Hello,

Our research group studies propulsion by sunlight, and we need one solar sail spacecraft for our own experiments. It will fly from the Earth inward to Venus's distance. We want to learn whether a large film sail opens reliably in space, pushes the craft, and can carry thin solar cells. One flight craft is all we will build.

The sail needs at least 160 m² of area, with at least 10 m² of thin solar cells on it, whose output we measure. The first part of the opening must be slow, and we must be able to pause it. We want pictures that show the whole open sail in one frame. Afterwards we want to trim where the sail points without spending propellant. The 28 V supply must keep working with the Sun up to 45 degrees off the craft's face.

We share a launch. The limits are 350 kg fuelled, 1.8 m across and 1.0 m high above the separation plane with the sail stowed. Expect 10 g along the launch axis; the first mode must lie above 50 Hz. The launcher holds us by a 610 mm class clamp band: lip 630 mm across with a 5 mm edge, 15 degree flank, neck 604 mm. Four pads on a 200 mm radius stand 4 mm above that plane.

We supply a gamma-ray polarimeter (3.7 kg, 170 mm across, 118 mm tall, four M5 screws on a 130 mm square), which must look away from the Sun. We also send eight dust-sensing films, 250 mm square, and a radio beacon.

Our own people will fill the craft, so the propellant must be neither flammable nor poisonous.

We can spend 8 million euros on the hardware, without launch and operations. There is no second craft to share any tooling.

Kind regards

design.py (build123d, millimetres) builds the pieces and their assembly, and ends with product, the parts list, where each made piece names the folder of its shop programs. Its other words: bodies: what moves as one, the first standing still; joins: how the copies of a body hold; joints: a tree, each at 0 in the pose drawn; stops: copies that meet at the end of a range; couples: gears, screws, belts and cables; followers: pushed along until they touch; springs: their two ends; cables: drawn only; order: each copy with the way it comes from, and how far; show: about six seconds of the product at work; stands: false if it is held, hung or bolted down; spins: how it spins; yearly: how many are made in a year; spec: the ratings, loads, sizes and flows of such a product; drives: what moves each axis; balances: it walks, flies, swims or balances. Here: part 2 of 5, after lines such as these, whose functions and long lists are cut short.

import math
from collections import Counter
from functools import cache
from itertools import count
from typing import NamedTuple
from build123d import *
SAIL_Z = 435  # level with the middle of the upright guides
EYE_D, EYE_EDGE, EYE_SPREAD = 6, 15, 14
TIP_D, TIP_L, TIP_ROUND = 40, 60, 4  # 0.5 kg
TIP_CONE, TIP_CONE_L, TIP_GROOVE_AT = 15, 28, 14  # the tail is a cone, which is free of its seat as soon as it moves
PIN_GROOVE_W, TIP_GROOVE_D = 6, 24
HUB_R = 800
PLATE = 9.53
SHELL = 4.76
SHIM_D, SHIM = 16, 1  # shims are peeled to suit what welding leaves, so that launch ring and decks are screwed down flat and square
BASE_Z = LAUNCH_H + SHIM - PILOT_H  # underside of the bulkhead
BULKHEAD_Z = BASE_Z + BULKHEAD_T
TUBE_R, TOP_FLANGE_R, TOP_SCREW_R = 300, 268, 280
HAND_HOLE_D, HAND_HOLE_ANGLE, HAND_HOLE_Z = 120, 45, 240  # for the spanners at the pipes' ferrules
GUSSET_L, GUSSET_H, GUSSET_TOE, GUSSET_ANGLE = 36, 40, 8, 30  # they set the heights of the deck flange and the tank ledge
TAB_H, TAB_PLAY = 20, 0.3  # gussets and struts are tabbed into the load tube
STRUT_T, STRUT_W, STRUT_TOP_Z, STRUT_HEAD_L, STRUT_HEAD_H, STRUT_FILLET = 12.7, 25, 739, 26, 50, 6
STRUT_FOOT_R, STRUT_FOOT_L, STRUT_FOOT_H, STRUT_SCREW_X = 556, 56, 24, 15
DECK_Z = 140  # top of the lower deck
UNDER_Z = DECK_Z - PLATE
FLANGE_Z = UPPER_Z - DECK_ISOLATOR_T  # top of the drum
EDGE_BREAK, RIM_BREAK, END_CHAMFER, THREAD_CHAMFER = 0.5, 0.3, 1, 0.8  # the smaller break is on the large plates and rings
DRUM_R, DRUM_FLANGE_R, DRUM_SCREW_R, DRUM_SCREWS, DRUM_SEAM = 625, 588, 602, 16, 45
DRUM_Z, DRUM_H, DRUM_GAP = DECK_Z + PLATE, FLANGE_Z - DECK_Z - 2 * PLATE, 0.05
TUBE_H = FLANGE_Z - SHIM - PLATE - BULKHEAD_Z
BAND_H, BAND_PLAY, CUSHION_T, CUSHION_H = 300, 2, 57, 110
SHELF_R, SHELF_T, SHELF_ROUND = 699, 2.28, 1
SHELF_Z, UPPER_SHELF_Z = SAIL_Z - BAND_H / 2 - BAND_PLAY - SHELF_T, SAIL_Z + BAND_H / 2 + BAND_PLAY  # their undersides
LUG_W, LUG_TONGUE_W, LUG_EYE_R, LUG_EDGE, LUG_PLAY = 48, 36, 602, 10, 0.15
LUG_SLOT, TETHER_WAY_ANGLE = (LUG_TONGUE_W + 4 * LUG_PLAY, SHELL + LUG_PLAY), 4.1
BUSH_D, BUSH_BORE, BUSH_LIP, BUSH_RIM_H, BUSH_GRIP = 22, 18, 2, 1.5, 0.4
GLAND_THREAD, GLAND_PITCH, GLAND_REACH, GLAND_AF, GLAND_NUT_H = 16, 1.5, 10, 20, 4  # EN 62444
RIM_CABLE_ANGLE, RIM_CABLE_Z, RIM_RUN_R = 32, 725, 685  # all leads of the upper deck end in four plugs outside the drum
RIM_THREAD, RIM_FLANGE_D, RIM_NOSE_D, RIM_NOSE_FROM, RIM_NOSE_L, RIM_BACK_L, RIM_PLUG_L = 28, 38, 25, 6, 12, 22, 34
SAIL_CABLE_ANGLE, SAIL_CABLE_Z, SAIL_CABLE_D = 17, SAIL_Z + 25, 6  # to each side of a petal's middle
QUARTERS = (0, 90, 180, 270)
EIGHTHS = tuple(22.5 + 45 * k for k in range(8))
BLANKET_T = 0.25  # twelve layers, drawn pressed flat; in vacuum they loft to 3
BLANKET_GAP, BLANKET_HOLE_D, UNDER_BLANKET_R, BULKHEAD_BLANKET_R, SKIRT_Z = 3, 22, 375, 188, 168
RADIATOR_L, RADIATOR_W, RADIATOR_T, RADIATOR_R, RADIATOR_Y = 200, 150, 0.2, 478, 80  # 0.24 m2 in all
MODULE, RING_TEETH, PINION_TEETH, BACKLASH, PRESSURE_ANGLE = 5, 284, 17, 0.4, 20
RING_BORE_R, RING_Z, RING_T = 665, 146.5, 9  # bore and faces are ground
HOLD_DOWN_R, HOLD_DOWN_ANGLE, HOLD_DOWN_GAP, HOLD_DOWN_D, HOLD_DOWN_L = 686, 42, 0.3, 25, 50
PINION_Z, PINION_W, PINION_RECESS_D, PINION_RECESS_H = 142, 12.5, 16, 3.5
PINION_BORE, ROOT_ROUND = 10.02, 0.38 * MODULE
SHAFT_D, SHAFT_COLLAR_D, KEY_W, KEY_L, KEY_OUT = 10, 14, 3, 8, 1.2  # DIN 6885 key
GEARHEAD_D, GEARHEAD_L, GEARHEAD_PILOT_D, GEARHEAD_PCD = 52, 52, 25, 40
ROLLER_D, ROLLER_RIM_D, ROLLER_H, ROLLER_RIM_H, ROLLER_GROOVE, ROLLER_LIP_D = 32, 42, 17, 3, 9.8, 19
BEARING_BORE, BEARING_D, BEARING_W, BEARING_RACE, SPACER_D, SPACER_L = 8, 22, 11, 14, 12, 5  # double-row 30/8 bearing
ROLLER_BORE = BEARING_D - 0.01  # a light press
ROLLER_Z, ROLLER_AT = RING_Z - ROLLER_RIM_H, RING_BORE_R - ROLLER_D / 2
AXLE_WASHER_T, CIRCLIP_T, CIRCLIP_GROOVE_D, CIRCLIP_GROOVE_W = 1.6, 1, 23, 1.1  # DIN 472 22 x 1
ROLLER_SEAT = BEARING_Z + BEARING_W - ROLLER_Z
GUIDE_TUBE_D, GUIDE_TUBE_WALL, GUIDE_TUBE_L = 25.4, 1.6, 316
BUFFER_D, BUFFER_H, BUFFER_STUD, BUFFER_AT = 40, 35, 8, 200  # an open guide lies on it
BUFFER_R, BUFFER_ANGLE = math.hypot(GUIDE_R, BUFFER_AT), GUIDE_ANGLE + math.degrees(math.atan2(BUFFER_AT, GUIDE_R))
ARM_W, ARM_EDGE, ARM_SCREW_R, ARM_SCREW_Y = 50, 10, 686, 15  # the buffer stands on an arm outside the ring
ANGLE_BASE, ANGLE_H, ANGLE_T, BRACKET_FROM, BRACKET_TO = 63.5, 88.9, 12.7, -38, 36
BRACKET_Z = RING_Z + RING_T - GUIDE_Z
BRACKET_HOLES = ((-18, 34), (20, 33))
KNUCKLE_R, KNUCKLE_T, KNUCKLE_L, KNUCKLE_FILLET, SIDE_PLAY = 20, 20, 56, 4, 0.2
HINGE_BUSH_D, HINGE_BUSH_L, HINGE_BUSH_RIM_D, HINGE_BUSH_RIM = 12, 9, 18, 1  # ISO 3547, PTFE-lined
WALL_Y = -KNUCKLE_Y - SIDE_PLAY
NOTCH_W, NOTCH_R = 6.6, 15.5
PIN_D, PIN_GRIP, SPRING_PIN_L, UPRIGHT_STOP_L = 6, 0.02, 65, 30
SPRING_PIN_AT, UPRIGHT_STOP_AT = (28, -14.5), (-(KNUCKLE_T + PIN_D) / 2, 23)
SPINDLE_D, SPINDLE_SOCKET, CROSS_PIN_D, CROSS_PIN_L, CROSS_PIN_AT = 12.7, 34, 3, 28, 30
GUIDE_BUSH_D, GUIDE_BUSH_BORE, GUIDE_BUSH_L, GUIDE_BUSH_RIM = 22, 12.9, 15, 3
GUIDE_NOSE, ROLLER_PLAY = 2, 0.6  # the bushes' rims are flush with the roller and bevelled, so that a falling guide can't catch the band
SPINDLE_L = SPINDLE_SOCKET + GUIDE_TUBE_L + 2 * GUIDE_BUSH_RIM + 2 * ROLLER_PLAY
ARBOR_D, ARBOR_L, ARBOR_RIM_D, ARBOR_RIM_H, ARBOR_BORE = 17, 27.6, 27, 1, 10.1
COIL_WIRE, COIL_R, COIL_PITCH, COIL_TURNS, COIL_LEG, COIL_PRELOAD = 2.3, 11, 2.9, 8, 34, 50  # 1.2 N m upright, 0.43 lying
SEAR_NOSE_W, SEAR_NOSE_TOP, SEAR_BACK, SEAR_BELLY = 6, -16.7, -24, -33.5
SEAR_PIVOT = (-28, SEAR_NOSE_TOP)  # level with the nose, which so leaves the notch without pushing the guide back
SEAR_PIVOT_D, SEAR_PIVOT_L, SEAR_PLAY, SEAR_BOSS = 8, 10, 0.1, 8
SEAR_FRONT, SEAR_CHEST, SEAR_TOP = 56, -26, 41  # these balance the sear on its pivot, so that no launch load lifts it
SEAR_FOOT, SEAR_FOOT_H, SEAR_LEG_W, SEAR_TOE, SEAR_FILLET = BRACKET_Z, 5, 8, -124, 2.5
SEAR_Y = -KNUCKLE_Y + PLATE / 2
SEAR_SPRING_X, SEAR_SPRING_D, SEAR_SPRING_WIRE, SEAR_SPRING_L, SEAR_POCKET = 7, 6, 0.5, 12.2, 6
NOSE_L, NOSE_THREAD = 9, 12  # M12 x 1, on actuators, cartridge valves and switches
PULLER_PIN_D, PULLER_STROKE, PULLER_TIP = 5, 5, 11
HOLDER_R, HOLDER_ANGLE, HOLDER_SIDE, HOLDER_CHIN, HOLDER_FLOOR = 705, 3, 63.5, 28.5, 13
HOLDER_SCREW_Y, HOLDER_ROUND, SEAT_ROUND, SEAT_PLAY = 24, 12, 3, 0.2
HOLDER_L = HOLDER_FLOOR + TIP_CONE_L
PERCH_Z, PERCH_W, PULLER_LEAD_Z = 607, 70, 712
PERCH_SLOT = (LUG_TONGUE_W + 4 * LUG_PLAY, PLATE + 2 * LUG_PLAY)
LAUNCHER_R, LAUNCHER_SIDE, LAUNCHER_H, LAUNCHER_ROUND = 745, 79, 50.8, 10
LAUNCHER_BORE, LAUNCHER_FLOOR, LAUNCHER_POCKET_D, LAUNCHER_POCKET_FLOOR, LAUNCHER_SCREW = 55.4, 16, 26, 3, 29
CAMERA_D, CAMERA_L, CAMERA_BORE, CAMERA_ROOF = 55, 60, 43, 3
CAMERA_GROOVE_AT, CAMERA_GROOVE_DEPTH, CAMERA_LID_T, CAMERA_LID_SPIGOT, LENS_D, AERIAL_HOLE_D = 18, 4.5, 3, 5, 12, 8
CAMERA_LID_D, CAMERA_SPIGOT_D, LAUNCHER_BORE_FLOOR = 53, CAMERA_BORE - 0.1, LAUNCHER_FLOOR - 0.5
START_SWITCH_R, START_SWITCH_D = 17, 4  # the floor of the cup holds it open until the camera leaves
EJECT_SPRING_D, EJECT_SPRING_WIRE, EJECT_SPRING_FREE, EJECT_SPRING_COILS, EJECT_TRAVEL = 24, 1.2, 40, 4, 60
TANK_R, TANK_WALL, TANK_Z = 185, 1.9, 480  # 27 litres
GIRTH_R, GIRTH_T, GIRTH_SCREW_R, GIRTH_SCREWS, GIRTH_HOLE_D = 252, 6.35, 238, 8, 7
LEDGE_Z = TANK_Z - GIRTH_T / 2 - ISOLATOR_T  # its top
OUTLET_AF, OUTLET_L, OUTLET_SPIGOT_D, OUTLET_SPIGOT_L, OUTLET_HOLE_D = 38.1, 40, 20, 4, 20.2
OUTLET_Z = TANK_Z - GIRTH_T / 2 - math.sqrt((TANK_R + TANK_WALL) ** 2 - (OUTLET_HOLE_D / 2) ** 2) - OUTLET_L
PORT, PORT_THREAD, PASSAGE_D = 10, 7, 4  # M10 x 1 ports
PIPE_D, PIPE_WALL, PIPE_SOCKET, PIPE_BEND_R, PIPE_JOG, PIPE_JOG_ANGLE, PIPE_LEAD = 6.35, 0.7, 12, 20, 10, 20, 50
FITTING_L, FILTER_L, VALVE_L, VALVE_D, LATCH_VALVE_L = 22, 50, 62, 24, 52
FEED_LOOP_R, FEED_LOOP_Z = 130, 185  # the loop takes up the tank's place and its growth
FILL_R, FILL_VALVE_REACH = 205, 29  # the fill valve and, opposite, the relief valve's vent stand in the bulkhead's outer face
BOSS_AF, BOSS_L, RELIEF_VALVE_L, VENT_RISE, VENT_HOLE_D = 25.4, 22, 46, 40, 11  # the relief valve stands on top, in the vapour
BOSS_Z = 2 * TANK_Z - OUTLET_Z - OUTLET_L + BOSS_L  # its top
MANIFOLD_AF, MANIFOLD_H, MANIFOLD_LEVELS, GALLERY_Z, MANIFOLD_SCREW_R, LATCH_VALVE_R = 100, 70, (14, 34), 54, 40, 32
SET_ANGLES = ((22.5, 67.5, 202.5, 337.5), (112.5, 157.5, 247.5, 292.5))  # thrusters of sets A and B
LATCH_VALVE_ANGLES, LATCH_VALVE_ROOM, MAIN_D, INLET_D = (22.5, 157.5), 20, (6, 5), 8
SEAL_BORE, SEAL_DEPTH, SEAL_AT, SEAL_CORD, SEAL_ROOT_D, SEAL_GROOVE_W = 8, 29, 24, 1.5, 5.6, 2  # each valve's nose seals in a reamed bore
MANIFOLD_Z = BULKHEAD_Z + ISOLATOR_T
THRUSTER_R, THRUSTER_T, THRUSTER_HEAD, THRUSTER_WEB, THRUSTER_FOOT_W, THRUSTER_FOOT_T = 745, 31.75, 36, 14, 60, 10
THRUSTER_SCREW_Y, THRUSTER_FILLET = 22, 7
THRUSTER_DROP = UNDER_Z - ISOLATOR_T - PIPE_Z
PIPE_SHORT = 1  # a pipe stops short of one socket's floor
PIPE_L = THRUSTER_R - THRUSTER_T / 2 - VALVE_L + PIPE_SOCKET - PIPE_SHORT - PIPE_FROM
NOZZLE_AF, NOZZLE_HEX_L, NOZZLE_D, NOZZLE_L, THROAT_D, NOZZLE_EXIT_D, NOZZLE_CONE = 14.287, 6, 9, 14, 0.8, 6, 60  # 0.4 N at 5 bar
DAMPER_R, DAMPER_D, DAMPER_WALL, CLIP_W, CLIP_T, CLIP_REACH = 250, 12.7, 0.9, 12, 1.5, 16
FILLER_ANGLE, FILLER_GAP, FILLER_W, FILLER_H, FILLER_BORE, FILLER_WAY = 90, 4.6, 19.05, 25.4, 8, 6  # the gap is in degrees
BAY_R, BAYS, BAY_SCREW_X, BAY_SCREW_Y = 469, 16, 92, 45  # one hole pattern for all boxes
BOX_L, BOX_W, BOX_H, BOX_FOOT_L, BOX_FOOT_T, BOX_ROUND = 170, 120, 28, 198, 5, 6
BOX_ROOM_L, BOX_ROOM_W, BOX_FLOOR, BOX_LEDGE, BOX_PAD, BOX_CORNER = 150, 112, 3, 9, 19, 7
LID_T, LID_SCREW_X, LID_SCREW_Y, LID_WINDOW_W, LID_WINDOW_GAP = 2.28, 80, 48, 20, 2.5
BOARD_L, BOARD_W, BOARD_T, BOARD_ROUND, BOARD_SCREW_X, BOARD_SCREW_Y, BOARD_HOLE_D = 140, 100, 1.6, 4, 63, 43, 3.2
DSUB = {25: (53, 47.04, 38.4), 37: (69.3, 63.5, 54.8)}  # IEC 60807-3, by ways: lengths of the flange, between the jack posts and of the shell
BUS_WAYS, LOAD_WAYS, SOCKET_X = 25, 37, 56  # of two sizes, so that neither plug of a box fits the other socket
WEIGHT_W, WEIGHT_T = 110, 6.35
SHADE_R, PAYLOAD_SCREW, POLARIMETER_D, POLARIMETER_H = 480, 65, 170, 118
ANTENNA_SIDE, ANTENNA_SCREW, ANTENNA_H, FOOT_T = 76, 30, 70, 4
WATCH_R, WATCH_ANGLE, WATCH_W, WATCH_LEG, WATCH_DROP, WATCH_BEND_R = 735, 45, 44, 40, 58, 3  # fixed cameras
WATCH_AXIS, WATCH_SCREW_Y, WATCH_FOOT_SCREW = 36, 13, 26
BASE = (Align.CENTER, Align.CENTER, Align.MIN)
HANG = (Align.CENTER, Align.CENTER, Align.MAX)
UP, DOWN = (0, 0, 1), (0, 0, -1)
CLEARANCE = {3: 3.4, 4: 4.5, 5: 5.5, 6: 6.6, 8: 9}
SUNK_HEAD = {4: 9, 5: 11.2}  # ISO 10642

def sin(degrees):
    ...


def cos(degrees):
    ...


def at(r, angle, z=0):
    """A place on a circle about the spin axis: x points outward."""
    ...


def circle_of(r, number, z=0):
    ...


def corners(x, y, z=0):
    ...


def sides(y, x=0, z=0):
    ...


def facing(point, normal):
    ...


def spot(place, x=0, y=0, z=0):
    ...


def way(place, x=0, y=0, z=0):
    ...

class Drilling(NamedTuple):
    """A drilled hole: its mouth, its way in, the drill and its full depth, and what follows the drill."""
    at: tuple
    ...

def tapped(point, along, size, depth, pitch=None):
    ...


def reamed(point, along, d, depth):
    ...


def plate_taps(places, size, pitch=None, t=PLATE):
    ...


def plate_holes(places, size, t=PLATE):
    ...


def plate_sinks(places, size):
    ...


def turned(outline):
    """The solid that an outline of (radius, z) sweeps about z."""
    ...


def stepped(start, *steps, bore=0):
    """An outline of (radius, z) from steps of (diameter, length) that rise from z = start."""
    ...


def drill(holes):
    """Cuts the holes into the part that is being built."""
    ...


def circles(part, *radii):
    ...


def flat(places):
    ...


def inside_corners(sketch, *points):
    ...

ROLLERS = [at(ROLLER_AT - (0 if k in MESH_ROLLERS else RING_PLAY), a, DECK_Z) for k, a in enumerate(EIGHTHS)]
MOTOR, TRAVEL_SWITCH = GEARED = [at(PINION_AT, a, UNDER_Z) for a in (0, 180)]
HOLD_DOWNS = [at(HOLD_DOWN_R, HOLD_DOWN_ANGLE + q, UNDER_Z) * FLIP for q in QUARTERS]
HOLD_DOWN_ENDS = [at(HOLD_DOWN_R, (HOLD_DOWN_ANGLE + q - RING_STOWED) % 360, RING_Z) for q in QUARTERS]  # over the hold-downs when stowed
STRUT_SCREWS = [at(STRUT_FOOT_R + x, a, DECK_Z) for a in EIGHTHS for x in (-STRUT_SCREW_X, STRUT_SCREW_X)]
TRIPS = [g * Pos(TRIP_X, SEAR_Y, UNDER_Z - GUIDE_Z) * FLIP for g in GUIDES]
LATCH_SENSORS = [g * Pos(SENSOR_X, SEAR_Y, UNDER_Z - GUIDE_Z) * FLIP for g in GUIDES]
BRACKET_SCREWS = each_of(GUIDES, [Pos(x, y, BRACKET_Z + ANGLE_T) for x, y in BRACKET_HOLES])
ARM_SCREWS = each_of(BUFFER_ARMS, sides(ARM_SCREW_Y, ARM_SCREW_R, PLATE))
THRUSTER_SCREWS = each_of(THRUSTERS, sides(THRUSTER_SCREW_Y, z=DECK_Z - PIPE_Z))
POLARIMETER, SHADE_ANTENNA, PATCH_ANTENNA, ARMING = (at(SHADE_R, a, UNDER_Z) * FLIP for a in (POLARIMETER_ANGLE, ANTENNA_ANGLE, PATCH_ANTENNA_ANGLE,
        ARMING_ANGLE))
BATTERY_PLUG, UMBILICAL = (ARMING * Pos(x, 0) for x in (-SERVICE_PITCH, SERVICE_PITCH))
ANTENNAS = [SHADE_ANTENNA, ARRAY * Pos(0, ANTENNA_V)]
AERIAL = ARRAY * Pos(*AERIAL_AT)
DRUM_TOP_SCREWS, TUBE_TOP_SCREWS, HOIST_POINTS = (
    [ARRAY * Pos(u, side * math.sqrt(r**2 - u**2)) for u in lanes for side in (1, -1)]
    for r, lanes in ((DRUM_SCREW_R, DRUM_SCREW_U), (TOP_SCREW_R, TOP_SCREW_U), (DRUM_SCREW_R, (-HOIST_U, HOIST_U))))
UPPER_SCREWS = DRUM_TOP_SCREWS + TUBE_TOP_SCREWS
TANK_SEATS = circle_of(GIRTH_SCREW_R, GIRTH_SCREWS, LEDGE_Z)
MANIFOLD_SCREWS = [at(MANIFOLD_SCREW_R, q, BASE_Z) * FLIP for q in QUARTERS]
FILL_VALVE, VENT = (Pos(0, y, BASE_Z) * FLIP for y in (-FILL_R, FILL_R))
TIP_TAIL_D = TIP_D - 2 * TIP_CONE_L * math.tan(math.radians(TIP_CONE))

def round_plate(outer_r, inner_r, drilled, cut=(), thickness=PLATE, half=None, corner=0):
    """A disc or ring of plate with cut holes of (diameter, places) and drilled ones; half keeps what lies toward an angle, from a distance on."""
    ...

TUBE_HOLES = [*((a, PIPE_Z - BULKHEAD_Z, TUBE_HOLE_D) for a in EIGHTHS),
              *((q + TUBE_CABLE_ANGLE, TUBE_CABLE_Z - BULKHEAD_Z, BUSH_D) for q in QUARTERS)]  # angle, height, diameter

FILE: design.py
HAND_HOLES = [(q + HAND_HOLE_ANGLE, HAND_HOLE_Z - BULKHEAD_Z, HAND_HOLE_D) for q in QUARTERS]
TUBE_SLOTS = [*((a, STRUT_TOP_Z - BULKHEAD_Z, STRUT_T + TAB_PLAY) for a in EIGHTHS),
              *((GUSSET_ANGLE + q, z - PLATE - GUSSET_H / 2 - BULKHEAD_Z, SHELL + TAB_PLAY) for z in (UNDER_Z, LEDGE_Z) for q in QUARTERS)]  # and width
GRIP_HOLES = [(q + side * SAIL_CABLE_ANGLE, SAIL_CABLE_Z - DRUM_Z) for q in (90, 180) for side in (-1, 1)]
LUG_SLOTS = [(q, SAIL_Z - DRUM_Z) for q in (90, 180)]
DRUM_SLOTS = [*((a, z, LUG_SLOT) for a, z in LUG_SLOTS), *((HOLDER_ANGLE + q, PERCH_Z + PLATE / 2 - DRUM_Z, PERCH_SLOT) for q in (90, 180))]
GROMMET_HOLES = [(q + side * TETHER_WAY_ANGLE, z) for q, z in LUG_SLOTS for side in (-1, 1)]
PULLER_HOLES = [(HOLDER_ANGLE + q, PULLER_LEAD_Z - DRUM_Z) for q in (90, 180)]
RIM_HOLES = [(RIM_CABLE_ANGLE + q, RIM_CABLE_Z - DRUM_Z) for q in (90, 180)]
DRUM_HOLES = [(a, z, d) for holes, d in ((GROMMET_HOLES + PULLER_HOLES, BUSH_D), (GRIP_HOLES, GLAND_THREAD + 0.5), (RIM_HOLES, RIM_THREAD + 0.5))
              for a, z in holes]
DRUM_SPAN = 180 - math.degrees(DRUM_GAP / DRUM_R)
OUTWARD = Rot(0, 90, 0)  # turns z onto the radius


@cache
def make_load_tube():
    with BuildPart() as tube:
        with BuildSketch():
            Circle(TUBE_R)
            Circle(TUBE_R - SHELL, mode=Mode.SUBTRACT)
        extrude(amount=TUBE_H)
        for a, z, d in TUBE_HOLES:
            with Locations(at(TUBE_R, a, z) * OUTWARD):
                Cylinder(d / 2, 8 * SHELL, mode=Mode.SUBTRACT)
        for a, z, d in HAND_HOLES:  # round in the flat; their sides fan out as the sheet is rolled
            for r in (TUBE_R - 4 * SHELL, TUBE_R + SHELL):
                with BuildSketch(at(r, a, z) * OUTWARD):
                    Ellipse(d / 2, r * math.tan(d / (2 * TUBE_R - SHELL)))
            loft(mode=Mode.SUBTRACT)
        for a, z, width in TUBE_SLOTS:
            with Locations(at(TUBE_R, a, z)):
                Box(4 * SHELL, width, TAB_H + TAB_PLAY, mode=Mode.SUBTRACT)
    return tube.part


@cache
def make_gusset():
    """The tube's wall is x = 0, and a ring rests on y = 0; the corner between them is left free for the ring's weld."""
    with BuildPart() as gusset:
        with BuildSketch():
            Polygon((0, -GUSSET_H), (GUSSET_TOE, -GUSSET_H), (GUSSET_L, -GUSSET_TOE), (GUSSET_L, 0), (GUSSET_TOE, 0), (0, -GUSSET_TOE), align=None)
            with Locations((0, -GUSSET_H / 2)):
                Rectangle(SHELL, TAB_H, align=(Align.MAX, Align.CENTER))
        extrude(amount=SHELL)
    return gusset.part


STRUT_HOLES = [tapped((STRUT_FOOT_R + x, DECK_Z + SHIM, STRUT_T / 2), (0, 1, 0), 6, 17) for x in (-STRUT_SCREW_X, STRUT_SCREW_X)]


@cache
def make_strut_plate():
    """x is the distance from the spin axis, y the height in the craft."""
    head, foot = Vector(TUBE_R + STRUT_HEAD_L / 2, STRUT_TOP_Z - STRUT_HEAD_H / 4), Vector(STRUT_FOOT_R, DECK_Z + SHIM + STRUT_FOOT_H / 2)
    with BuildPart() as strut:
        with BuildSketch() as outline:
            with Locations((TUBE_R, STRUT_TOP_Z)):
                Rectangle(STRUT_HEAD_L, STRUT_HEAD_H, align=(Align.MIN, Align.CENTER))
            with Locations(foot):
                Rectangle(STRUT_FOOT_L, STRUT_FOOT_H)
            with Locations((head + foot) / 2):
                Rectangle((foot - head).length, STRUT_W, rotation=math.degrees(math.atan2(*tuple(foot - head)[1::-1])))
            fillet(inside_corners(outline, *((foot.X + x, foot.Y + STRUT_FOOT_H / 2) for x in (-0.75 * STRUT_W, 0.25 * STRUT_W))), STRUT_FILLET)
            with Locations((TUBE_R, STRUT_TOP_Z)):
                Rectangle(SHELL, TAB_H, align=(Align.MAX, Align.CENTER))
        extrude(amount=STRUT_T)
    return strut.part


@cache
def make_deck_strut():
    """Eight of them hang the lower deck, just inside the drum, from the top of the load tube. At launch, 10 g along the axis, each pulls
    2.8 kN; the deck then sags 0.6 mm under 35 MPa, and its first mode lies near 60 Hz."""
    with BuildPart() as strut:
        add(make_strut_plate())
        drill(STRUT_HOLES)
    return strut.part


def half_ring(width, height, holes=(), span=DRUM_SPAN):
    """Half of the way round the drum, from its seam: outside it if the width is positive, with holes of (angle, height, diameter)."""
    with BuildPart() as ring:
        with BuildSketch(Plane.XZ.rotated((0, 0, DRUM_SEAM))):
            with Locations((DRUM_R + width / 2, height / 2)):
                Rectangle(abs(width), height)
        revolve(axis=Axis.Z, revolution_arc=span)
        for a, z, d in holes:
            with Locations(at(DRUM_R, a, z) * OUTWARD):
                Cylinder(d / 2, 4 * SHELL, mode=Mode.SUBTRACT)
    return ring.part


@cache
def make_shelf_plate():
    return half_ring(SHELF_R - DRUM_R, SHELF_T)


@cache
def make_sail_shelf():
    """Its rim is rounded from both faces, for the film that slides over it."""
    with BuildPart() as shelf:
        add(make_shelf_plate())
        fillet(shelf.edges().filter_by(GeomType.CIRCLE).group_by(SortBy.RADIUS)[-1], SHELF_ROUND)
    return shelf.part


@cache
def make_sail_cushion():
    return half_ring(CUSHION_T, CUSHION_H)


@cache
def make_drum_shell():
    with BuildPart() as shell:
        add(half_ring(-SHELL, DRUM_H, DRUM_HOLES))
        for a, z, size in DRUM_SLOTS:
            with Locations(at(DRUM_R, a, z)):
                Box(4 * SHELL, *size, mode=Mode.SUBTRACT)
    return shell.part


PERCH_HOLES = plate_sinks(sides(HOLDER_SCREW_Y, HOLDER_R + HOLDER_L / 2), 5)


@cache
def make_holder_ledge():
    """Its tongue is welded into a slot of the drum. The origin lies on the spin axis, and the holder stands against z = 0."""
    with BuildPart() as ledge:
        with BuildSketch() as outline:
            for width, r in ((PERCH_W, DRUM_R), (LUG_TONGUE_W, DRUM_R - SHELL)):
                Rectangle(HOLDER_R + HOLDER_L, width, align=(Align.MIN, Align.CENTER))
                Circle(r, mode=Mode.SUBTRACT)
            fillet(outline.vertices().group_by(Axis.X)[-1], BOX_ROUND)
        extrude(amount=PLATE)
        drill(PERCH_HOLES)
    return ledge.part


@cache
def make_tether_lug():
    """It stands inside the drum; its tongue is welded into a slot and dressed flush. The origin lies on the spin axis."""
    with BuildPart() as lug:
        with BuildSketch() as outline:
            for width, r in ((LUG_W, DRUM_R - SHELL), (LUG_TONGUE_W, DRUM_R)):
                with Locations((LUG_EYE_R - LUG_EDGE, 0)):
                    Rectangle(LUG_W, width, align=(Align.MIN, Align.CENTER))
                Circle(r, mode=Mode.INTERSECT)
            fillet(outline.vertices().group_by(Axis.X)[0], LUG_EDGE)
            with Locations(sides(EYE_SPREAD, LUG_EYE_R)):
                Circle(EYE_D / 2, mode=Mode.SUBTRACT)
        extrude(amount=SHELL)
    return lug.part


# ================================================================ blankets
HOOD_Z = PERCH_Z + PLATE + 2 * BLANKET_GAP  # the drum wears a skirt under the sail and a hood over it
SKIRT_H, HOOD_H = SHELF_Z - 2 * BLANKET_GAP - SKIRT_Z, FLANGE_Z - HOOD_Z
HOOD_HOLES = [(a, z + DRUM_Z - HOOD_Z, d) for holes, d in ((PULLER_HOLES, BUSH_D + 4 * BUSH_LIP), (RIM_HOLES, RIM_FLANGE_D + 4 * BLANKET_GAP))
              for a, z in holes[:1]]
HOOD_SPAN = DRUM_SPAN - 90  # in quarters, each round one pin puller's lead and one plug of the upper deck's leads


@cache
def make_drum_skirt_blanket():
    return half_ring(BLANKET_T, SKIRT_H)


@cache
def make_drum_hood_blanket():
    return half_ring(BLANKET_T, HOOD_H, HOOD_HOLES, HOOD_SPAN)


@cache
def make_bulkhead_blanket():
    return round_plate(BULKHEAD_BLANKET_R, 0, [], ((BLANKET_HOLE_D, MANIFOLD_SCREWS),), BLANKET_T)


@cache
def make_upper_blanket(half):
    """Under the upper deck, as far as the drum reaches; the rim outside is left to radiate."""
    return round_plate(DRUM_R, 0, [], ((BLANKET_HOLE_D, [*UPPER_SCREWS, *HOIST_POINTS, ANTENNAS[1], AERIAL]),), BLANKET_T, half)


@cache
def make_rim_blanket():
    """On the lower deck outside the drum, under the guide ring."""
    small = [*circle_of(ROLLER_AT, len(EIGHTHS)), *THRUSTER_SCREWS, *TRIPS, *LATCH_SENSORS, *HOLD_DOWNS]
    return round_plate(HUB_R, DRUM_R + BLANKET_GAP, [], ((BLANKET_HOLE_D, small), (GEARHEAD_D, GEARED)), BLANKET_T, (90, 0))


@cache
def make_lower_blanket(half):
    """Under the lower deck, with windows for the radiators and for all that hangs there."""
    small = [*ROLLERS, *THRUSTER_SCREWS, *STRUT_SCREWS, *LATCH_SENSORS, *circle_of(DRUM_SCREW_R, DRUM_SCREWS)]
    cut = ((BLANKET_HOLE_D, small), (HOLD_DOWN_D + 2 * BLANKET_GAP, [*HOLD_DOWNS, ARMING, BATTERY_PLUG, UMBILICAL]), (GEARHEAD_D + 2 * BLANKET_GAP, GEARED + TRIPS))
    windows = (((POLARIMETER_D + 4,) * 2, [POLARIMETER, PATCH_ANTENNA]), ((ANTENNA_SIDE,) * 2, [SHADE_ANTENNA]),
               ((2 * RADIATOR_L, 2 * RADIATOR_Y + RADIATOR_W), [at(RADIATOR_R - RADIATOR_L / 2, q, UNDER_Z) for q in QUARTERS]))
    with BuildPart() as blanket:
        add(round_plate(HUB_R, UNDER_BLANKET_R, [], cut, BLANKET_T, half))
        for size, places in windows:
            with Locations([Pos(0, 0, -UNDER_Z) * p for p in places]):
                Box(*(side + BLANKET_GAP for side in size), PLATE, mode=Mode.SUBTRACT)
    return blanket.part


# ================================================================ guide ring and its drive
def gear_outline(teeth):
    """Involute teeth; one tooth is centred on +x."""
    pitch = MODULE * teeth / 2
    base, tip, root = pitch * cos(PRESSURE_ANGLE), pitch + MODULE, pitch - 1.25 * MODULE
    involute = lambda r: math.degrees(math.tan(math.acos(base / r)) - math.acos(base / r))
    half = lambda r: math.degrees((math.pi * MODULE / 2 - BACKLASH) / 2 / pitch) + involute(pitch) - involute(max(r, base))
    point = lambda r, a: (r * cos(a), r * sin(a))
    foot, edges = max(root, base), []
    rounding = math.degrees(ROOT_ROUND / root) if foot > root else 0
    flank = [foot + (tip - foot) * (k / 4) ** 1.5 for k in range(5)] if foot > root else [root, pitch, tip]
    for k in range(teeth):
        mid, step = 360 * k / teeth, 360 / teeth
        for side in (-1, 1):
            edges += [Edge.make_three_point_arc(*(point(r, mid + side * half(r)) for r in flank[i:i + 3])) for i in range(0, len(flank) - 1, 2)]
            if foot > root:
                edges.append(Edge.make_three_point_arc(*(point(root + rise * ROOT_ROUND, mid + side * (half(foot) + out * rounding)) for rise,
                                                         out in ((0, 1), (0.4, 0.33), (1.4, 0)))))
                edges.append(Edge.make_line(point(root + 1.4 * ROOT_ROUND, mid + side * half(foot)), point(foot, mid + side * half(foot))))
        edges.append(Edge.make_three_point_arc(point(tip, mid - half(tip)), point(tip, mid), point(tip, mid + half(tip))))
        edges.append(Edge.make_three_point_arc(point(root, mid + half(foot) + rounding), point(root, mid + step / 2),
                                               point(root, mid + step - half(foot) - rounding)))
    return Face(Wire.combine(edges)[0])


RING_HOLES = plate_taps(BRACKET_SCREWS + ARM_SCREWS + HOLD_DOWN_ENDS, 5, t=RING_T)


@cache
def make_guide_ring():
    with BuildPart() as ring:
        extrude(gear_outline(RING_TEETH), amount=RING_T, dir=UP)
        Cylinder(RING_BORE_R, RING_T, align=BASE, mode=Mode.SUBTRACT)
        chamfer(circles(ring, RING_BORE_R), RIM_BREAK)
        drill(RING_HOLES)
    return ring.part


KEYWAY_TO = SHAFT_D / 2 + KEY_OUT + 0.2


@cache
def make_pinion():
    with BuildPart() as pinion:
        extrude(gear_outline(PINION_TEETH), amount=PINION_W, dir=UP)
        with Locations((0, 0, PINION_W)):
            CounterBoreHole(PINION_BORE / 2, PINION_RECESS_D / 2, PINION_RECESS_H)
        Box(KEYWAY_TO, KEY_W, PINION_W, align=(Align.MIN, Align.CENTER, Align.MIN), mode=Mode.SUBTRACT)
    return pinion.part

@cache
def make_ring_roller():
    with BuildPart() as roller:
        with BuildSketch(Plane.XZ):
            Polygon(*stepped(0, (ROLLER_RIM_D, ROLLER_RIM_H), (ROLLER_D, ROLLER_GROOVE), (ROLLER_RIM_D, ROLLER_H - ROLLER_RIM_H - ROLLER_GROOVE),
                             bore=ROLLER_LIP_D), align=None)
        revolve(axis=Axis.Z)
        Cylinder(ROLLER_BORE / 2, ROLLER_SEAT, align=BASE, mode=Mode.SUBTRACT)
        with Locations((0, 0, ROLLER_SEAT - BEARING_W)):
            Cylinder(CIRCLIP_GROOVE_D / 2, CIRCLIP_GROOVE_W, align=HANG, mode=Mode.SUBTRACT)
        chamfer(roller.edges().filter_by(GeomType.CIRCLE).group_by(Axis.Z)[0], EDGE_BREAK)
    return roller.part


# ================================================================ guides
BRACKET_DRILLINGS = [*(tapped((x, WALL_Y, z), (0, -1, 0), size, ANGLE_T + 3) for (x, z), size in (((0, 0), 8), (SEAR_PIVOT, 6))),
                     *(reamed((x, WALL_Y - ANGLE_T, z), (0, 1, 0), PIN_D - PIN_GRIP, ANGLE_T + 3) for x, z in (SPRING_PIN_AT, UPRIGHT_STOP_AT)),
                     *(Drilling((x, y, BRACKET_Z), UP, CLEARANCE[5], ANGLE_T + 2) for x, y in BRACKET_HOLES),
                     Drilling((SEAR_SPRING_X, SEAR_Y, BRACKET_Z + ANGLE_T), DOWN, SEAR_SPRING_D + 0.4, SEAR_POCKET - 0.1)]


@cache
def make_guide_bracket():
    with BuildPart() as bracket:
        with BuildSketch(Plane.YZ.offset(BRACKET_FROM)):
            with Locations((WALL_Y - ANGLE_T, BRACKET_Z)):
                Rectangle(ANGLE_BASE, ANGLE_T, align=Align.MIN)
                Rectangle(ANGLE_T, ANGLE_H, align=Align.MIN)
        extrude(amount=BRACKET_TO - BRACKET_FROM)
        drill(BRACKET_DRILLINGS)
    return bracket.part


ARM_HOLES = plate_holes(sides(ARM_SCREW_Y, ARM_SCREW_R), 5) + plate_taps([Pos(BUFFER_R, 0)], 8)


@cache
def make_buffer_arm():
    """The origin lies on the spin axis."""
    with BuildPart() as arm:
        with BuildSketch():
            with Locations((ARM_SCREW_R - ARM_EDGE, 0)):
                RectangleRounded(BUFFER_R + BUFFER_D / 2 + ARM_EDGE - ARM_SCREW_R, ARM_W, ARM_EDGE, align=(Align.MIN, Align.CENTER))
        extrude(amount=PLATE)
        drill(ARM_HOLES)
    return arm.part


KNUCKLE_BORES = [reamed((0, 0, KNUCKLE_T), DOWN, HINGE_BUSH_D, KNUCKLE_T + 3), reamed((CROSS_PIN_AT, 0, KNUCKLE_T), DOWN,
        CROSS_PIN_D - PIN_GRIP, KNUCKLE_T + 2)]
KNUCKLE_SOCKET = [Drilling((KNUCKLE_L, 0, KNUCKLE_T / 2), (-1, 0, 0), SPINDLE_D + 0.1,
                           SPINDLE_SOCKET + 0.5)]  # the cross pin alone places the spindle


@cache
def make_guide_knuckle():
    with BuildPart() as knuckle:
        with BuildSketch() as outline:
            Circle(KNUCKLE_R)
            Rectangle(KNUCKLE_L, KNUCKLE_T, align=(Align.MIN, Align.CENTER))
            fillet(inside_corners(outline, (KNUCKLE_R, KNUCKLE_T / 2), (KNUCKLE_R, -KNUCKLE_T / 2)), KNUCKLE_FILLET)
            SlotCenterPoint((-NOTCH_R - KNUCKLE_R / 2, 0), (-NOTCH_R, 0), NOTCH_W, mode=Mode.SUBTRACT)  # the sear's notch
        extrude(amount=KNUCKLE_T)
        drill(KNUCKLE_BORES + KNUCKLE_SOCKET)
    return knuckle.part


@cache
def make_sear():
    """Its outline is given as latched, about the guide's hinge, with its heel against the bracket's end; the origin is its own pivot."""
    (x, y), nose, boss, shin = SEAR_PIVOT, SEAR_NOSE_W / 2, SEAR_BOSS, BRACKET_FROM - SEAR_LEG_W
    roots = [(BRACKET_FROM, SEAR_BELLY), (nose, SEAR_BACK), (-nose, SEAR_BACK), (x + 1.5 * boss, SEAR_BACK), (SEAR_CHEST, y + 1.5 * boss),
             (shin, SEAR_FOOT + SEAR_FOOT_H)]
    crown = [(SEAR_CHEST, SEAR_TOP), (shin, SEAR_TOP)]
    with BuildPart() as sear:
        with BuildSketch() as outline:
            with Locations((-x, -y)):
                Polygon((SEAR_TOE, SEAR_FOOT), (BRACKET_FROM, SEAR_FOOT), roots[0], (SEAR_FRONT, SEAR_BELLY), (SEAR_FRONT, SEAR_BACK), roots[1],
                        (nose, SEAR_NOSE_TOP),
                        (-nose, SEAR_NOSE_TOP), roots[2], roots[3], (x + boss, y + boss / 2), roots[4], *crown, roots[5],
                        (SEAR_TOE, SEAR_FOOT + SEAR_FOOT_H), align=None)
            fillet(inside_corners(outline, *((u - x, v - y) for u, v in roots + crown)), SEAR_FILLET)
            Circle((SEAR_PIVOT_D + SEAR_PLAY) / 2, mode=Mode.SUBTRACT)
        extrude(amount=PLATE)
    return sear.part


SPINDLE_HOLES = [tapped((0, 0, SPINDLE_L), DOWN, 6, 14), reamed((0, SPINDLE_D / 2, CROSS_PIN_AT - KNUCKLE_L + SPINDLE_SOCKET), (0, -1, 0),
        CROSS_PIN_D, SPINDLE_D + 2)]


@cache
def make_guide_spindle():
    with BuildPart() as spindle:
        Cylinder(SPINDLE_D / 2, SPINDLE_L, align=BASE)
        drill(SPINDLE_HOLES)
    return spindle.part


def tube(d, bore, length):
    with BuildPart() as length_of_tube:
        with BuildSketch():
            Circle(d / 2)
            Circle(bore / 2, mode=Mode.SUBTRACT)
        extrude(amount=length)
    return length_of_tube.part


@cache
def make_guide_roller():
    return tube(GUIDE_TUBE_D, GUIDE_TUBE_D - 2 * GUIDE_TUBE_WALL, GUIDE_TUBE_L)


def flanged_bush(rim_d, rim_h, d, length, bore, edge=EDGE_BREAK, nose=0):
    with BuildPart() as bush:
        with BuildSketch(Plane.XZ):
            Polygon(*stepped(0, (rim_d, rim_h), (d, length - rim_h), bore=bore), align=None)
        revolve(axis=Axis.Z)
        chamfer(bush.edges().filter_by(GeomType.CIRCLE).group_by(Axis.Z)[-1], edge)
        if nose:
            chamfer(bush.edges().group_by(Axis.Z)[0].sort_by(SortBy.LENGTH)[-1], nose)
    return bush.part


@cache
def make_guide_bush():
    return flanged_bush(GUIDE_TUBE_D, GUIDE_BUSH_RIM, GUIDE_BUSH_D, GUIDE_BUSH_L, GUIDE_BUSH_BORE, nose=GUIDE_NOSE)


@cache
def make_spring_arbor():
    return flanged_bush(ARBOR_RIM_D, ARBOR_RIM_H, ARBOR_D, ARBOR_L, ARBOR_BORE)


# The guide spring's legs cross: one lies on the knuckle's cross pin, the other under the spring pin.
MOVING_LEG = math.degrees(math.asin((COIL_R + (CROSS_PIN_D + COIL_WIRE) / 2) / CROSS_PIN_AT))
FIXED_LEG = math.degrees(math.atan2(*SPRING_PIN_AT[::-1]) - math.asin((COIL_R + (PIN_D + COIL_WIRE) / 2) / math.hypot(*SPRING_PIN_AT)))
COIL_WRAP = 360 * COIL_TURNS + MOVING_LEG - FIXED_LEG - 180
COIL_RISE = COIL_PITCH * COIL_WRAP / 360


@cache
def make_guide_spring():
    """It winds about z from the fixed leg, which comes in along +y."""
    with BuildPart() as spring:
        with BuildLine() as wire:
            coil = Helix(COIL_PITCH, COIL_RISE, COIL_R)
            Line((COIL_R, -COIL_LEG, 0), coil @ 0)
            Line(coil @ 1, coil @ 1 + Vector(0, COIL_LEG, 0).rotate(Axis.Z, COIL_WRAP))
        with BuildSketch(Plane(origin=(COIL_R, -COIL_LEG, 0), z_dir=(0, 1, 0))):
            Circle(COIL_WIRE / 2)
        sweep(path=wire.wire(), is_frenet=True)
    return spring.part


@cache
def make_sear_spring():
    return tube(SEAR_SPRING_D, SEAR_SPRING_D - 2 * SEAR_SPRING_WIRE, SEAR_SPRING_L)


# ================================================================ tip mass holders and ejected cameras
HOLDER_PIN_AT = HOLDER_FLOOR + TIP_GROOVE_AT - (PIN_GROOVE_W - PULLER_PIN_D) / 2 + SEAT_PLAY
HOLDER_HOLES = [tapped((0, 0, 0), UP, 6, HOLDER_FLOOR + 3), tapped((0, -HOLDER_CHIN, HOLDER_PIN_AT), (0, 1, 0), NOSE_THREAD, 18, 1),
                *(tapped((x, HOLDER_SIDE / 2, HOLDER_L / 2), (0, -1, 0), 5, 12) for x in (HOLDER_SCREW_Y, -HOLDER_SCREW_Y))]


@cache
def make_tip_mass_holder():
    """Its conical seat opens along z; +y lies against its ledge."""
    with BuildPart() as holder:
        with BuildSketch() as outline:
            with Locations((0, -HOLDER_CHIN)):
                Rectangle(HOLDER_SIDE, HOLDER_SIDE / 2 + HOLDER_CHIN, align=(Align.CENTER, Align.MIN))
            fillet(outline.vertices().group_by(Axis.Y)[0], HOLDER_ROUND)
        extrude(amount=HOLDER_L)
        with BuildSketch(Plane.XZ) as seat:
            Polygon((0, HOLDER_FLOOR), ((TIP_TAIL_D + SEAT_PLAY) / 2, HOLDER_FLOOR), ((TIP_D + SEAT_PLAY) / 2, HOLDER_L), (0, HOLDER_L), align=None)
            fillet(inside_corners(seat, (TIP_TAIL_D / 2, HOLDER_FLOOR)), SEAT_ROUND)
        revolve(axis=Axis.Z, mode=Mode.SUBTRACT)
        drill(HOLDER_HOLES)
    return holder.part


LAUNCHER_PIN_Z = LAUNCHER_FLOOR + CAMERA_LID_T + CAMERA_GROOVE_AT - (PIN_GROOVE_W - PULLER_PIN_D) / 2
LAUNCHER_HOLES = [tapped((0, LAUNCHER_SIDE / 2, LAUNCHER_PIN_Z), (0, -1, 0), NOSE_THREAD, 15, 1), *(tapped(spot(p), UP, 5, 12)
        for p in corners(LAUNCHER_SCREW, LAUNCHER_SCREW))]


@cache
def make_camera_launcher():
    with BuildPart() as launcher:
        with BuildSketch():
            RectangleRounded(LAUNCHER_SIDE, LAUNCHER_SIDE, LAUNCHER_ROUND)
        extrude(amount=LAUNCHER_H)
        for d, floor in ((LAUNCHER_BORE, LAUNCHER_BORE_FLOOR), (LAUNCHER_POCKET_D, LAUNCHER_POCKET_FLOOR)):
            with Locations((0, 0, floor)):
                Cylinder(d / 2, LAUNCHER_H, align=BASE, mode=Mode.SUBTRACT)
        drill(LAUNCHER_HOLES)
    return launcher.part


CAN_L = CAMERA_L - CAMERA_LID_T


@cache
def make_camera_can():
    """Open at z = 0, where the lid goes in."""
    with BuildPart() as can:
        Cylinder(CAMERA_D / 2, CAN_L, align=BASE)
        chamfer(can.edges().filter_by(GeomType.CIRCLE), END_CHAMFER)
        with BuildSketch(Plane.XY.offset(CAMERA_GROOVE_AT - PIN_GROOVE_W / 2)):  # the pin puller's groove
            Circle(CAMERA_D / 2 + 1)
            Circle(CAMERA_D / 2 - CAMERA_GROOVE_DEPTH, mode=Mode.SUBTRACT)
        extrude(amount=PIN_GROOVE_W, mode=Mode.SUBTRACT)
        Cylinder(CAMERA_BORE / 2, CAN_L - CAMERA_ROOF, align=BASE, mode=Mode.SUBTRACT)
        Cylinder(AERIAL_HOLE_D / 2, CAN_L, align=BASE, mode=Mode.SUBTRACT)
    return can.part


CAMERA_LID_HOLES = [Drilling((START_SWITCH_R, 0, 0), UP, START_SWITCH_D + 0.5, CAMERA_LID_T + CAMERA_LID_SPIGOT + 2)]


@cache
def make_camera_lid():
    with BuildPart() as lid:
        add(flanged_bush(CAMERA_LID_D, CAMERA_LID_T, CAMERA_SPIGOT_D, CAMERA_LID_T + CAMERA_LID_SPIGOT, LENS_D))
        drill(CAMERA_LID_HOLES)
    return lid.part


@cache
def make_eject_spring():
    return tube(EJECT_SPRING_D, EJECT_SPRING_D - 2 * EJECT_SPRING_WIRE, LAUNCHER_FLOOR - LAUNCHER_POCKET_FLOOR)


# ================================================================ propulsion
def dome(hole_d):
    with BuildPart() as shell:
        with BuildSketch(Plane.XZ):
            Circle(TANK_R + TANK_WALL)
            Circle(TANK_R, mode=Mode.SUBTRACT)
            with Locations((hole_d / 2, 0)):
                Rectangle(2 * TANK_R, 2 * TANK_R, align=Align.MIN, mode=Mode.INTERSECT)
        revolve(axis=Axis.Z)
    return shell.part


@cache
def make_upper_dome():
    return dome(OUTLET_HOLE_D)


@cache
def make_lower_dome():
    return dome(OUTLET_HOLE_D)


@cache
def make_girth_ring():
    return round_plate(GIRTH_R, TANK_R, [], ((GIRTH_HOLE_D, TANK_SEATS), (VENT_HOLE_D, [VENT])), GIRTH_T)


def port(point, along):
    return tapped(point, along, PORT, PORT_THREAD + 3, 1)


OUTLET_HOLES = [port((0, OUTLET_AF / 2, OUTLET_L / 2), (0, -1, 0)), port((0, -OUTLET_AF / 2, OUTLET_L / 2), (0, 1, 0)),
                Drilling((0, 0, OUTLET_L + OUTLET_SPIGOT_L), DOWN, PASSAGE_D + 1, OUTLET_L / 2 + OUTLET_SPIGOT_L + 3),
                Drilling((0, OUTLET_AF / 2, OUTLET_L / 2), (0, -1, 0), PASSAGE_D, OUTLET_AF - 8)]
BOSS_HOLES = [port((0, 0, 0), UP), Drilling((0, 0, 0), UP, PASSAGE_D, BOSS_L + OUTLET_SPIGOT_L + 1)]


def tank_boss(across_flats, length, holes):
    """Its spigot stands in the hole at a dome's pole."""
    with BuildPart() as boss:
        with BuildSketch():
            RegularPolygon(across_flats / 2, 6, major_radius=False)
        extrude(amount=length)
        Cylinder(OUTLET_SPIGOT_D / 2, length + OUTLET_SPIGOT_L, align=BASE)
        drill(holes)
    return boss.part


@cache
def make_tank_outlet():
    return tank_boss(OUTLET_AF, OUTLET_L, OUTLET_HOLES)


@cache
def make_relief_boss():
    return tank_boss(BOSS_AF, BOSS_L, BOSS_HOLES)


def manifold_port(angle, z):
    return facing(spot(at(MANIFOLD_AF / 2, angle, z)), (cos(angle), sin(angle), 0))


MANIFOLD_LEVEL = {a: z for angles, z in zip(SET_ANGLES, MANIFOLD_LEVELS) for a in angles}
MANIFOLD_OUTLETS = [manifold_port(a, MANIFOLD_LEVEL[a]) for a in EIGHTHS]
MANIFOLD_PLUGS = [manifold_port(a, GALLERY_Z) for a in LATCH_VALVE_ANGLES]
LATCH_SEATS = [at(LATCH_VALVE_R, a, MANIFOLD_H) for a in LATCH_VALVE_ANGLES]
MANIFOLD_HOLES = [*(port(spot(p), tuple(way(p, z=-1))) for p in MANIFOLD_OUTLETS + MANIFOLD_PLUGS), port((0, 0, MANIFOLD_H), DOWN),
                  *(Drilling(tuple(spot(p)), DOWN, NOSE_THREAD - 1, LATCH_VALVE_ROOM, NOSE_THREAD, 10, 1) for p in LATCH_SEATS),
                  *(reamed(spot(p), DOWN, SEAL_BORE, SEAL_DEPTH) for p in LATCH_SEATS),
                  *(Drilling(tuple(spot(p)), tuple(way(p, z=-1)), MAIN_D[k % 2], MANIFOLD_AF / 2 + 6) for k, p in enumerate(MANIFOLD_OUTLETS)),
                  *(Drilling(tuple(spot(p)), tuple(way(p, z=-1)), PASSAGE_D, MANIFOLD_AF / 2 - 2.5) for p in MANIFOLD_PLUGS),
                  Drilling((0, 0, MANIFOLD_H), DOWN, INLET_D, MANIFOLD_H - GALLERY_Z + 4),
                  *(Drilling(tuple(spot(p)), DOWN, PASSAGE_D + 0.5, MANIFOLD_H - z) for p, z in zip(LATCH_SEATS, MANIFOLD_LEVELS)),
                  *(tapped((*p, 0), UP, 5, 13) for p in flat(MANIFOLD_SCREWS))]


@cache
def make_manifold():
    with BuildPart() as manifold:
        with BuildSketch():
            RegularPolygon(MANIFOLD_AF / 2, 8, major_radius=False)
        extrude(amount=MANIFOLD_H)
        drill(MANIFOLD_HOLES)
    return manifold.part


THRUSTER_HOLES = [port((0, 0, 0), UP), port((THRUSTER_HEAD / 2, 0, THRUSTER_T / 2), (-1, 0, 0)), port((-THRUSTER_HEAD / 2, 0, THRUSTER_T / 2),
        (1, 0, 0)),
                  port((0, -THRUSTER_HEAD / 2, THRUSTER_T / 2), (0, 1, 0)), Drilling((THRUSTER_HEAD / 2, 0, THRUSTER_T / 2), (-1, 0, 0), PASSAGE_D,
                          THRUSTER_HEAD - 8),
                  Drilling((0, 0, 0), UP, PASSAGE_D - 1, THRUSTER_T / 2), Drilling((0, -THRUSTER_HEAD / 2, THRUSTER_T / 2), (0, 1, 0),
                          PASSAGE_D - 0.5, THRUSTER_HEAD / 2),
                  *(tapped((x, THRUSTER_DROP, THRUSTER_T / 2), (0, -1, 0), 5, THRUSTER_FOOT_T + 3) for x in (THRUSTER_SCREW_Y, -THRUSTER_SCREW_Y))]


@cache
def make_thruster_block():
    """The valve screws into z = 0; nozzle, pressure sensor and plug share the three ports round the head."""
    with BuildPart() as block:
        with BuildSketch() as outline:
            RectangleRounded(THRUSTER_HEAD, THRUSTER_HEAD, 3)
            Rectangle(THRUSTER_WEB, THRUSTER_DROP, align=(Align.CENTER, Align.MIN))
            with Locations((0, THRUSTER_DROP)):
                Rectangle(THRUSTER_FOOT_W, THRUSTER_FOOT_T, align=(Align.CENTER, Align.MAX))
            fillet(inside_corners(outline, *((s * THRUSTER_WEB / 2, y) for s in (1, -1) for y in (THRUSTER_HEAD / 2,
                    THRUSTER_DROP - THRUSTER_FOOT_T))), THRUSTER_FILLET)
        extrude(amount=THRUSTER_T)
        drill(THRUSTER_HOLES)
    return block.part


NOZZLE_THROAT_Z = NOZZLE_L - (NOZZLE_EXIT_D - THROAT_D) / 2 / math.tan(math.radians(NOZZLE_CONE / 2))
NOZZLE_INLET = [Drilling((0, 0, -PORT_THREAD), UP, PASSAGE_D, PORT_THREAD + NOZZLE_THROAT_Z - 2.5)]
RELIEF_W, RELIEF_D = 2, 8.4


@cache
def make_nozzle():
    with BuildPart() as nozzle:
        with BuildSketch():
            RegularPolygon(NOZZLE_AF / 2, 6, major_radius=False)
        extrude(amount=NOZZLE_HEX_L)
        add(turned(stepped(-PORT_THREAD, (PORT, PORT_THREAD - RELIEF_W), (RELIEF_D, RELIEF_W), (NOZZLE_D, NOZZLE_L))))
        chamfer(nozzle.edges().sort_by(Axis.Z)[0], THREAD_CHAMFER)
        drill(NOZZLE_INLET)
        add(turned([(0, 0), (THROAT_D / 2, 0), (THROAT_D / 2, NOZZLE_THROAT_Z), (NOZZLE_EXIT_D / 2, NOZZLE_L), (0, NOZZLE_L)]), mode=Mode.SUBTRACT)
    return nozzle.part


PIPE_SLANT = (PIPE_JOG - 2 * PIPE_BEND_R * (1 - cos(PIPE_JOG_ANGLE))) / sin(PIPE_JOG_ANGLE)
PIPE_RUN = PIPE_L - PIPE_LEAD - 2 * PIPE_BEND_R * sin(PIPE_JOG_ANGLE) - PIPE_SLANT * cos(PIPE_JOG_ANGLE)
OUTLET_PORT_Z, PIPE_IN = OUTLET_Z + OUTLET_L / 2, PIPE_SOCKET - PIPE_SHORT
FEED_FROM, FILL_FROM = OUTLET_AF / 2 + FILTER_L - PIPE_IN, OUTLET_AF / 2 + FITTING_L - PIPE_IN
# The corners of the two pipes that leave the tank's outlet, as (distance from the spin axis, height above its ports).
FEED_PATH = ((FEED_FROM, 0), (FEED_LOOP_R, 0), (FEED_LOOP_R, FEED_LOOP_Z - OUTLET_PORT_Z), (0, FEED_LOOP_Z - OUTLET_PORT_Z),
             (0, MANIFOLD_Z + MANIFOLD_H + FITTING_L - PIPE_IN - OUTLET_PORT_Z))
FILL_PATH = ((FILL_FROM, 0), (FILL_R, 0), (FILL_R, BASE_Z + FILL_VALVE_REACH - PIPE_IN - OUTLET_PORT_Z))
VENT_FROM = BOSS_Z + RELIEF_VALVE_L - PIPE_IN
VENT_PATH = ((0, 0), (VENT_RISE, 0), (VENT_RISE, FILL_R), (BASE_Z + FILL_VALVE_REACH - PIPE_IN - VENT_FROM, FILL_R))  # (height, distance)


@cache
def make_thruster_pipe():
    """From the manifold along x, with a jog toward +y that takes up heat growth."""
    with BuildPart() as pipe:
        with BuildLine() as path:
            lead = Line((0, 0), (PIPE_LEAD, 0))
            rise = JernArc(lead @ 1, lead % 1, PIPE_BEND_R, PIPE_JOG_ANGLE)
            slant = PolarLine(rise @ 1, PIPE_SLANT, PIPE_JOG_ANGLE)
            level = JernArc(slant @ 1, slant % 1, PIPE_BEND_R, -PIPE_JOG_ANGLE)
            PolarLine(level @ 1, PIPE_RUN, 0)
        with BuildSketch(Plane.YZ):
            Circle(PIPE_D / 2)
            Circle(PIPE_D / 2 - PIPE_WALL, mode=Mode.SUBTRACT)
        sweep(path=path.wire())
    return pipe.part


def bent_pipe(points):
    with BuildPart() as pipe:
        with BuildLine() as path:
            FilletPolyline(*points, radius=PIPE_BEND_R)
        with BuildSketch(Plane.YZ.offset(points[0][0])):
            Circle(PIPE_D / 2)
            Circle(PIPE_D / 2 - PIPE_WALL, mode=Mode.SUBTRACT)
        sweep(path=path.wire())
    return pipe.part


@cache
def make_feed_pipe():
    return bent_pipe(FEED_PATH)


@cache
def make_fill_pipe():
    return bent_pipe(FILL_PATH)


@cache
def make_vent_pipe():
    return bent_pipe(VENT_PATH)


@cache
def make_nutation_damper():
    """A hoop of tube. The filler is welded into its gap, and it is then part filled with silicone oil."""
    with BuildPart() as hoop:
        with BuildSketch(Plane.XZ):
            with Locations((DAMPER_R, 0)):
                Circle(DAMPER_D / 2)
                Circle(DAMPER_D / 2 - DAMPER_WALL, mode=Mode.SUBTRACT)
        revolve(axis=Axis.Z, revolution_arc=360 - FILLER_GAP)
    return hoop.part


FILLER_L = 2 * DAMPER_R * math.tan(math.radians(FILLER_GAP / 2))
FILLER_HOLES = [port((0, 0, 0), UP), Drilling((0, FILLER_L / 2 + 0.5, FILLER_H - DAMPER_D / 2), (0, -1, 0), FILLER_BORE, FILLER_L + 2),
                Drilling((0, 0, 0), UP, FILLER_WAY, FILLER_H - DAMPER_D / 2)]


@cache
def make_damper_filler():
    """Its ends are mitred to the hoop's; x points outward."""
    taper = FILLER_W / 2 * math.tan(math.radians(FILLER_GAP / 2))
    with BuildPart() as filler:
        with BuildSketch():
            Polygon(*((a * FILLER_W / 2, b * (FILLER_L / 2 + a * taper)) for a, b in ((1, 1), (-1, 1), (-1, -1), (1, -1))), align=None)
        extrude(amount=FILLER_H)
        drill(FILLER_HOLES)
    return filler.part


# ================================================================ equipment boxes and brackets
BOARD_SOCKETS = ((-SOCKET_X, BUS_WAYS), (SOCKET_X, LOAD_WAYS))
BOX_HOLES = [*(tapped(spot(p), DOWN, 3, 9) for p in corners(LID_SCREW_X, LID_SCREW_Y, BOX_H)), *(tapped(spot(p), DOWN, 3, 6)
        for p in corners(BOARD_SCREW_X, BOARD_SCREW_Y, BOX_LEDGE)),
             *(Drilling(tuple(spot(p)), DOWN, CLEARANCE[5], BOX_FOOT_T + 1) for p in corners(BAY_SCREW_X, BAY_SCREW_Y, BOX_FOOT_T))]


def jack_posts(ways, x=0, z=0):
    return sides(DSUB[ways][1] / 2, x, z)


@cache
def make_board_box():
    with BuildPart() as box:
        with BuildSketch():
            RectangleRounded(BOX_FOOT_L, BOX_W, BOX_ROUND)
        extrude(amount=BOX_FOOT_T)
        with BuildSketch():
            RectangleRounded(BOX_L, BOX_W, BOX_ROUND)
        extrude(amount=BOX_H)
        with BuildSketch(Plane.XY.offset(BOX_LEDGE)):
            RectangleRounded(BOX_ROOM_L, BOX_ROOM_W, BOX_CORNER)
        extrude(amount=BOX_H, mode=Mode.SUBTRACT)
        with BuildSketch(Plane.XY.offset(BOX_FLOOR)) as well:  # leaves a pad under each corner of the board
            Rectangle(BOX_ROOM_L, BOX_ROOM_W - 2 * BOX_PAD)
            Rectangle(BOX_ROOM_L - 2 * BOX_PAD, BOX_ROOM_W)
            fillet(well.vertices(), BOX_CORNER)
        extrude(amount=BOX_LEDGE, mode=Mode.SUBTRACT)
        drill(BOX_HOLES)
    return box.part


@cache
def make_box_lid():
    with BuildPart() as lid:
        with BuildSketch():
            RectangleRounded(BOX_L, BOX_W, BOX_ROUND)
            with Locations(corners(LID_SCREW_X, LID_SCREW_Y)):
                Circle(CLEARANCE[3] / 2, mode=Mode.SUBTRACT)
            for x, ways in BOARD_SOCKETS:
                with Locations((x, 0)):
                    RectangleRounded(LID_WINDOW_W, DSUB[ways][0] + 2 * LID_WINDOW_GAP, 2, mode=Mode.SUBTRACT)
        extrude(amount=LID_T)
    return lid.part


@cache
def make_board():
    """The bare board, of one outline for all four circuits."""
    with BuildPart() as board:
        with BuildSketch():
            RectangleRounded(BOARD_L, BOARD_W, BOARD_ROUND)
            with Locations(corners(BOARD_SCREW_X, BOARD_SCREW_Y), [p for x, ways in BOARD_SOCKETS for p in jack_posts(ways, x)]):
                Circle(BOARD_HOLE_D / 2, mode=Mode.SUBTRACT)
        extrude(amount=BOARD_T)
    return board.part


@cache
def make_balance_weight():
    with BuildPart() as weight:
        with BuildSketch():
            RectangleRounded(BOX_FOOT_L + 4, WEIGHT_W, BOX_ROUND)
            with Locations(corners(BAY_SCREW_X, BAY_SCREW_Y)):
                Circle(CLEARANCE[6] / 2, mode=Mode.SUBTRACT)
        extrude(amount=WEIGHT_T)
    return weight.part


@cache
def make_camera_bracket():
    """Its foot lies against z = 0 and reaches inward; the camera screws to the face x = 0."""
    with BuildPart() as bracket:
        with BuildSketch(Plane.XZ) as section:
            Polygon((-WATCH_LEG, 0), (-WATCH_LEG, -LID_T), (-LID_T, -LID_T), (-LID_T, -WATCH_DROP), (0, -WATCH_DROP), (0, 0), align=None)
            fillet(inside_corners(section, (0, 0)), WATCH_BEND_R + LID_T)
            fillet(inside_corners(section, (-LID_T, -LID_T)), WATCH_BEND_R)
        extrude(amount=WATCH_W / 2, both=True)
        with Locations(sides(WATCH_SCREW_Y, -WATCH_FOOT_SCREW)):
            Cylinder(CLEARANCE[4] / 2, 3 * LID_T, mode=Mode.SUBTRACT)
        with Locations([p * OUTWARD for p in sides(WATCH_SCREW_Y, z=-WATCH_AXIS)]):
            Cylinder(CLEARANCE[4] / 2, 3 * LID_T, mode=Mode.SUBTRACT)
    return bracket.part


# ================================================================ standard parts and bought units
def with_socket(outline, across_flats, top, depth):
    with BuildPart() as screw:
        add(turned(outline))
        with BuildSketch(Plane.XY.offset(top)):
            RegularPolygon(across_flats / 2, 6, major_radius=False)
        extrude(amount=-depth, mode=Mode.SUBTRACT)
    return screw.part


@cache
def make_cap_screw(d, length):  # ISO 4762
    head, key = {3: (5.5, 2.5), 4: (7, 3), 5: (8.5, 4), 6: (10, 5), 8: (13, 6)}[d]
    return with_socket(stepped(-length, (d, length), (head, d)), key, d, 0.55 * d)


@cache
def make_button_screw(d, length):  # ISO 7380
    head, key = {4: (7.6, 2.5), 5: (9.5, 3), 6: (10.5, 4)}[d]
    return with_socket([(0, -length), (d / 2, -length), (d / 2, 0), (head / 2, 0), (head / 2, 0.1 * d), (0.3 * head, 0.55 * d), (0, 0.55 * d)], key,
                       0.55 * d, 0.35 * d)


@cache
def make_sunk_screw(d, length):  # ISO 10642
    return with_socket([(0, -length), (d / 2, -length), (d / 2, (d - SUNK_HEAD[d]) / 2), (SUNK_HEAD[d] / 2, 0), (0, 0)], 0.6 * d, 0, 0.4 * d)


@cache
def make_shoulder_screw(d, length):  # ISO 7379; the shoulder's end is z = 0
    thread, reach, head, height = {8: (6, 11, 13, 5.5), 10: (8, 13, 16, 7)}[d]
    return with_socket(stepped(-reach, (thread, reach), (d, length), (head, height)), d / 2, length + height, 0.4 * d)
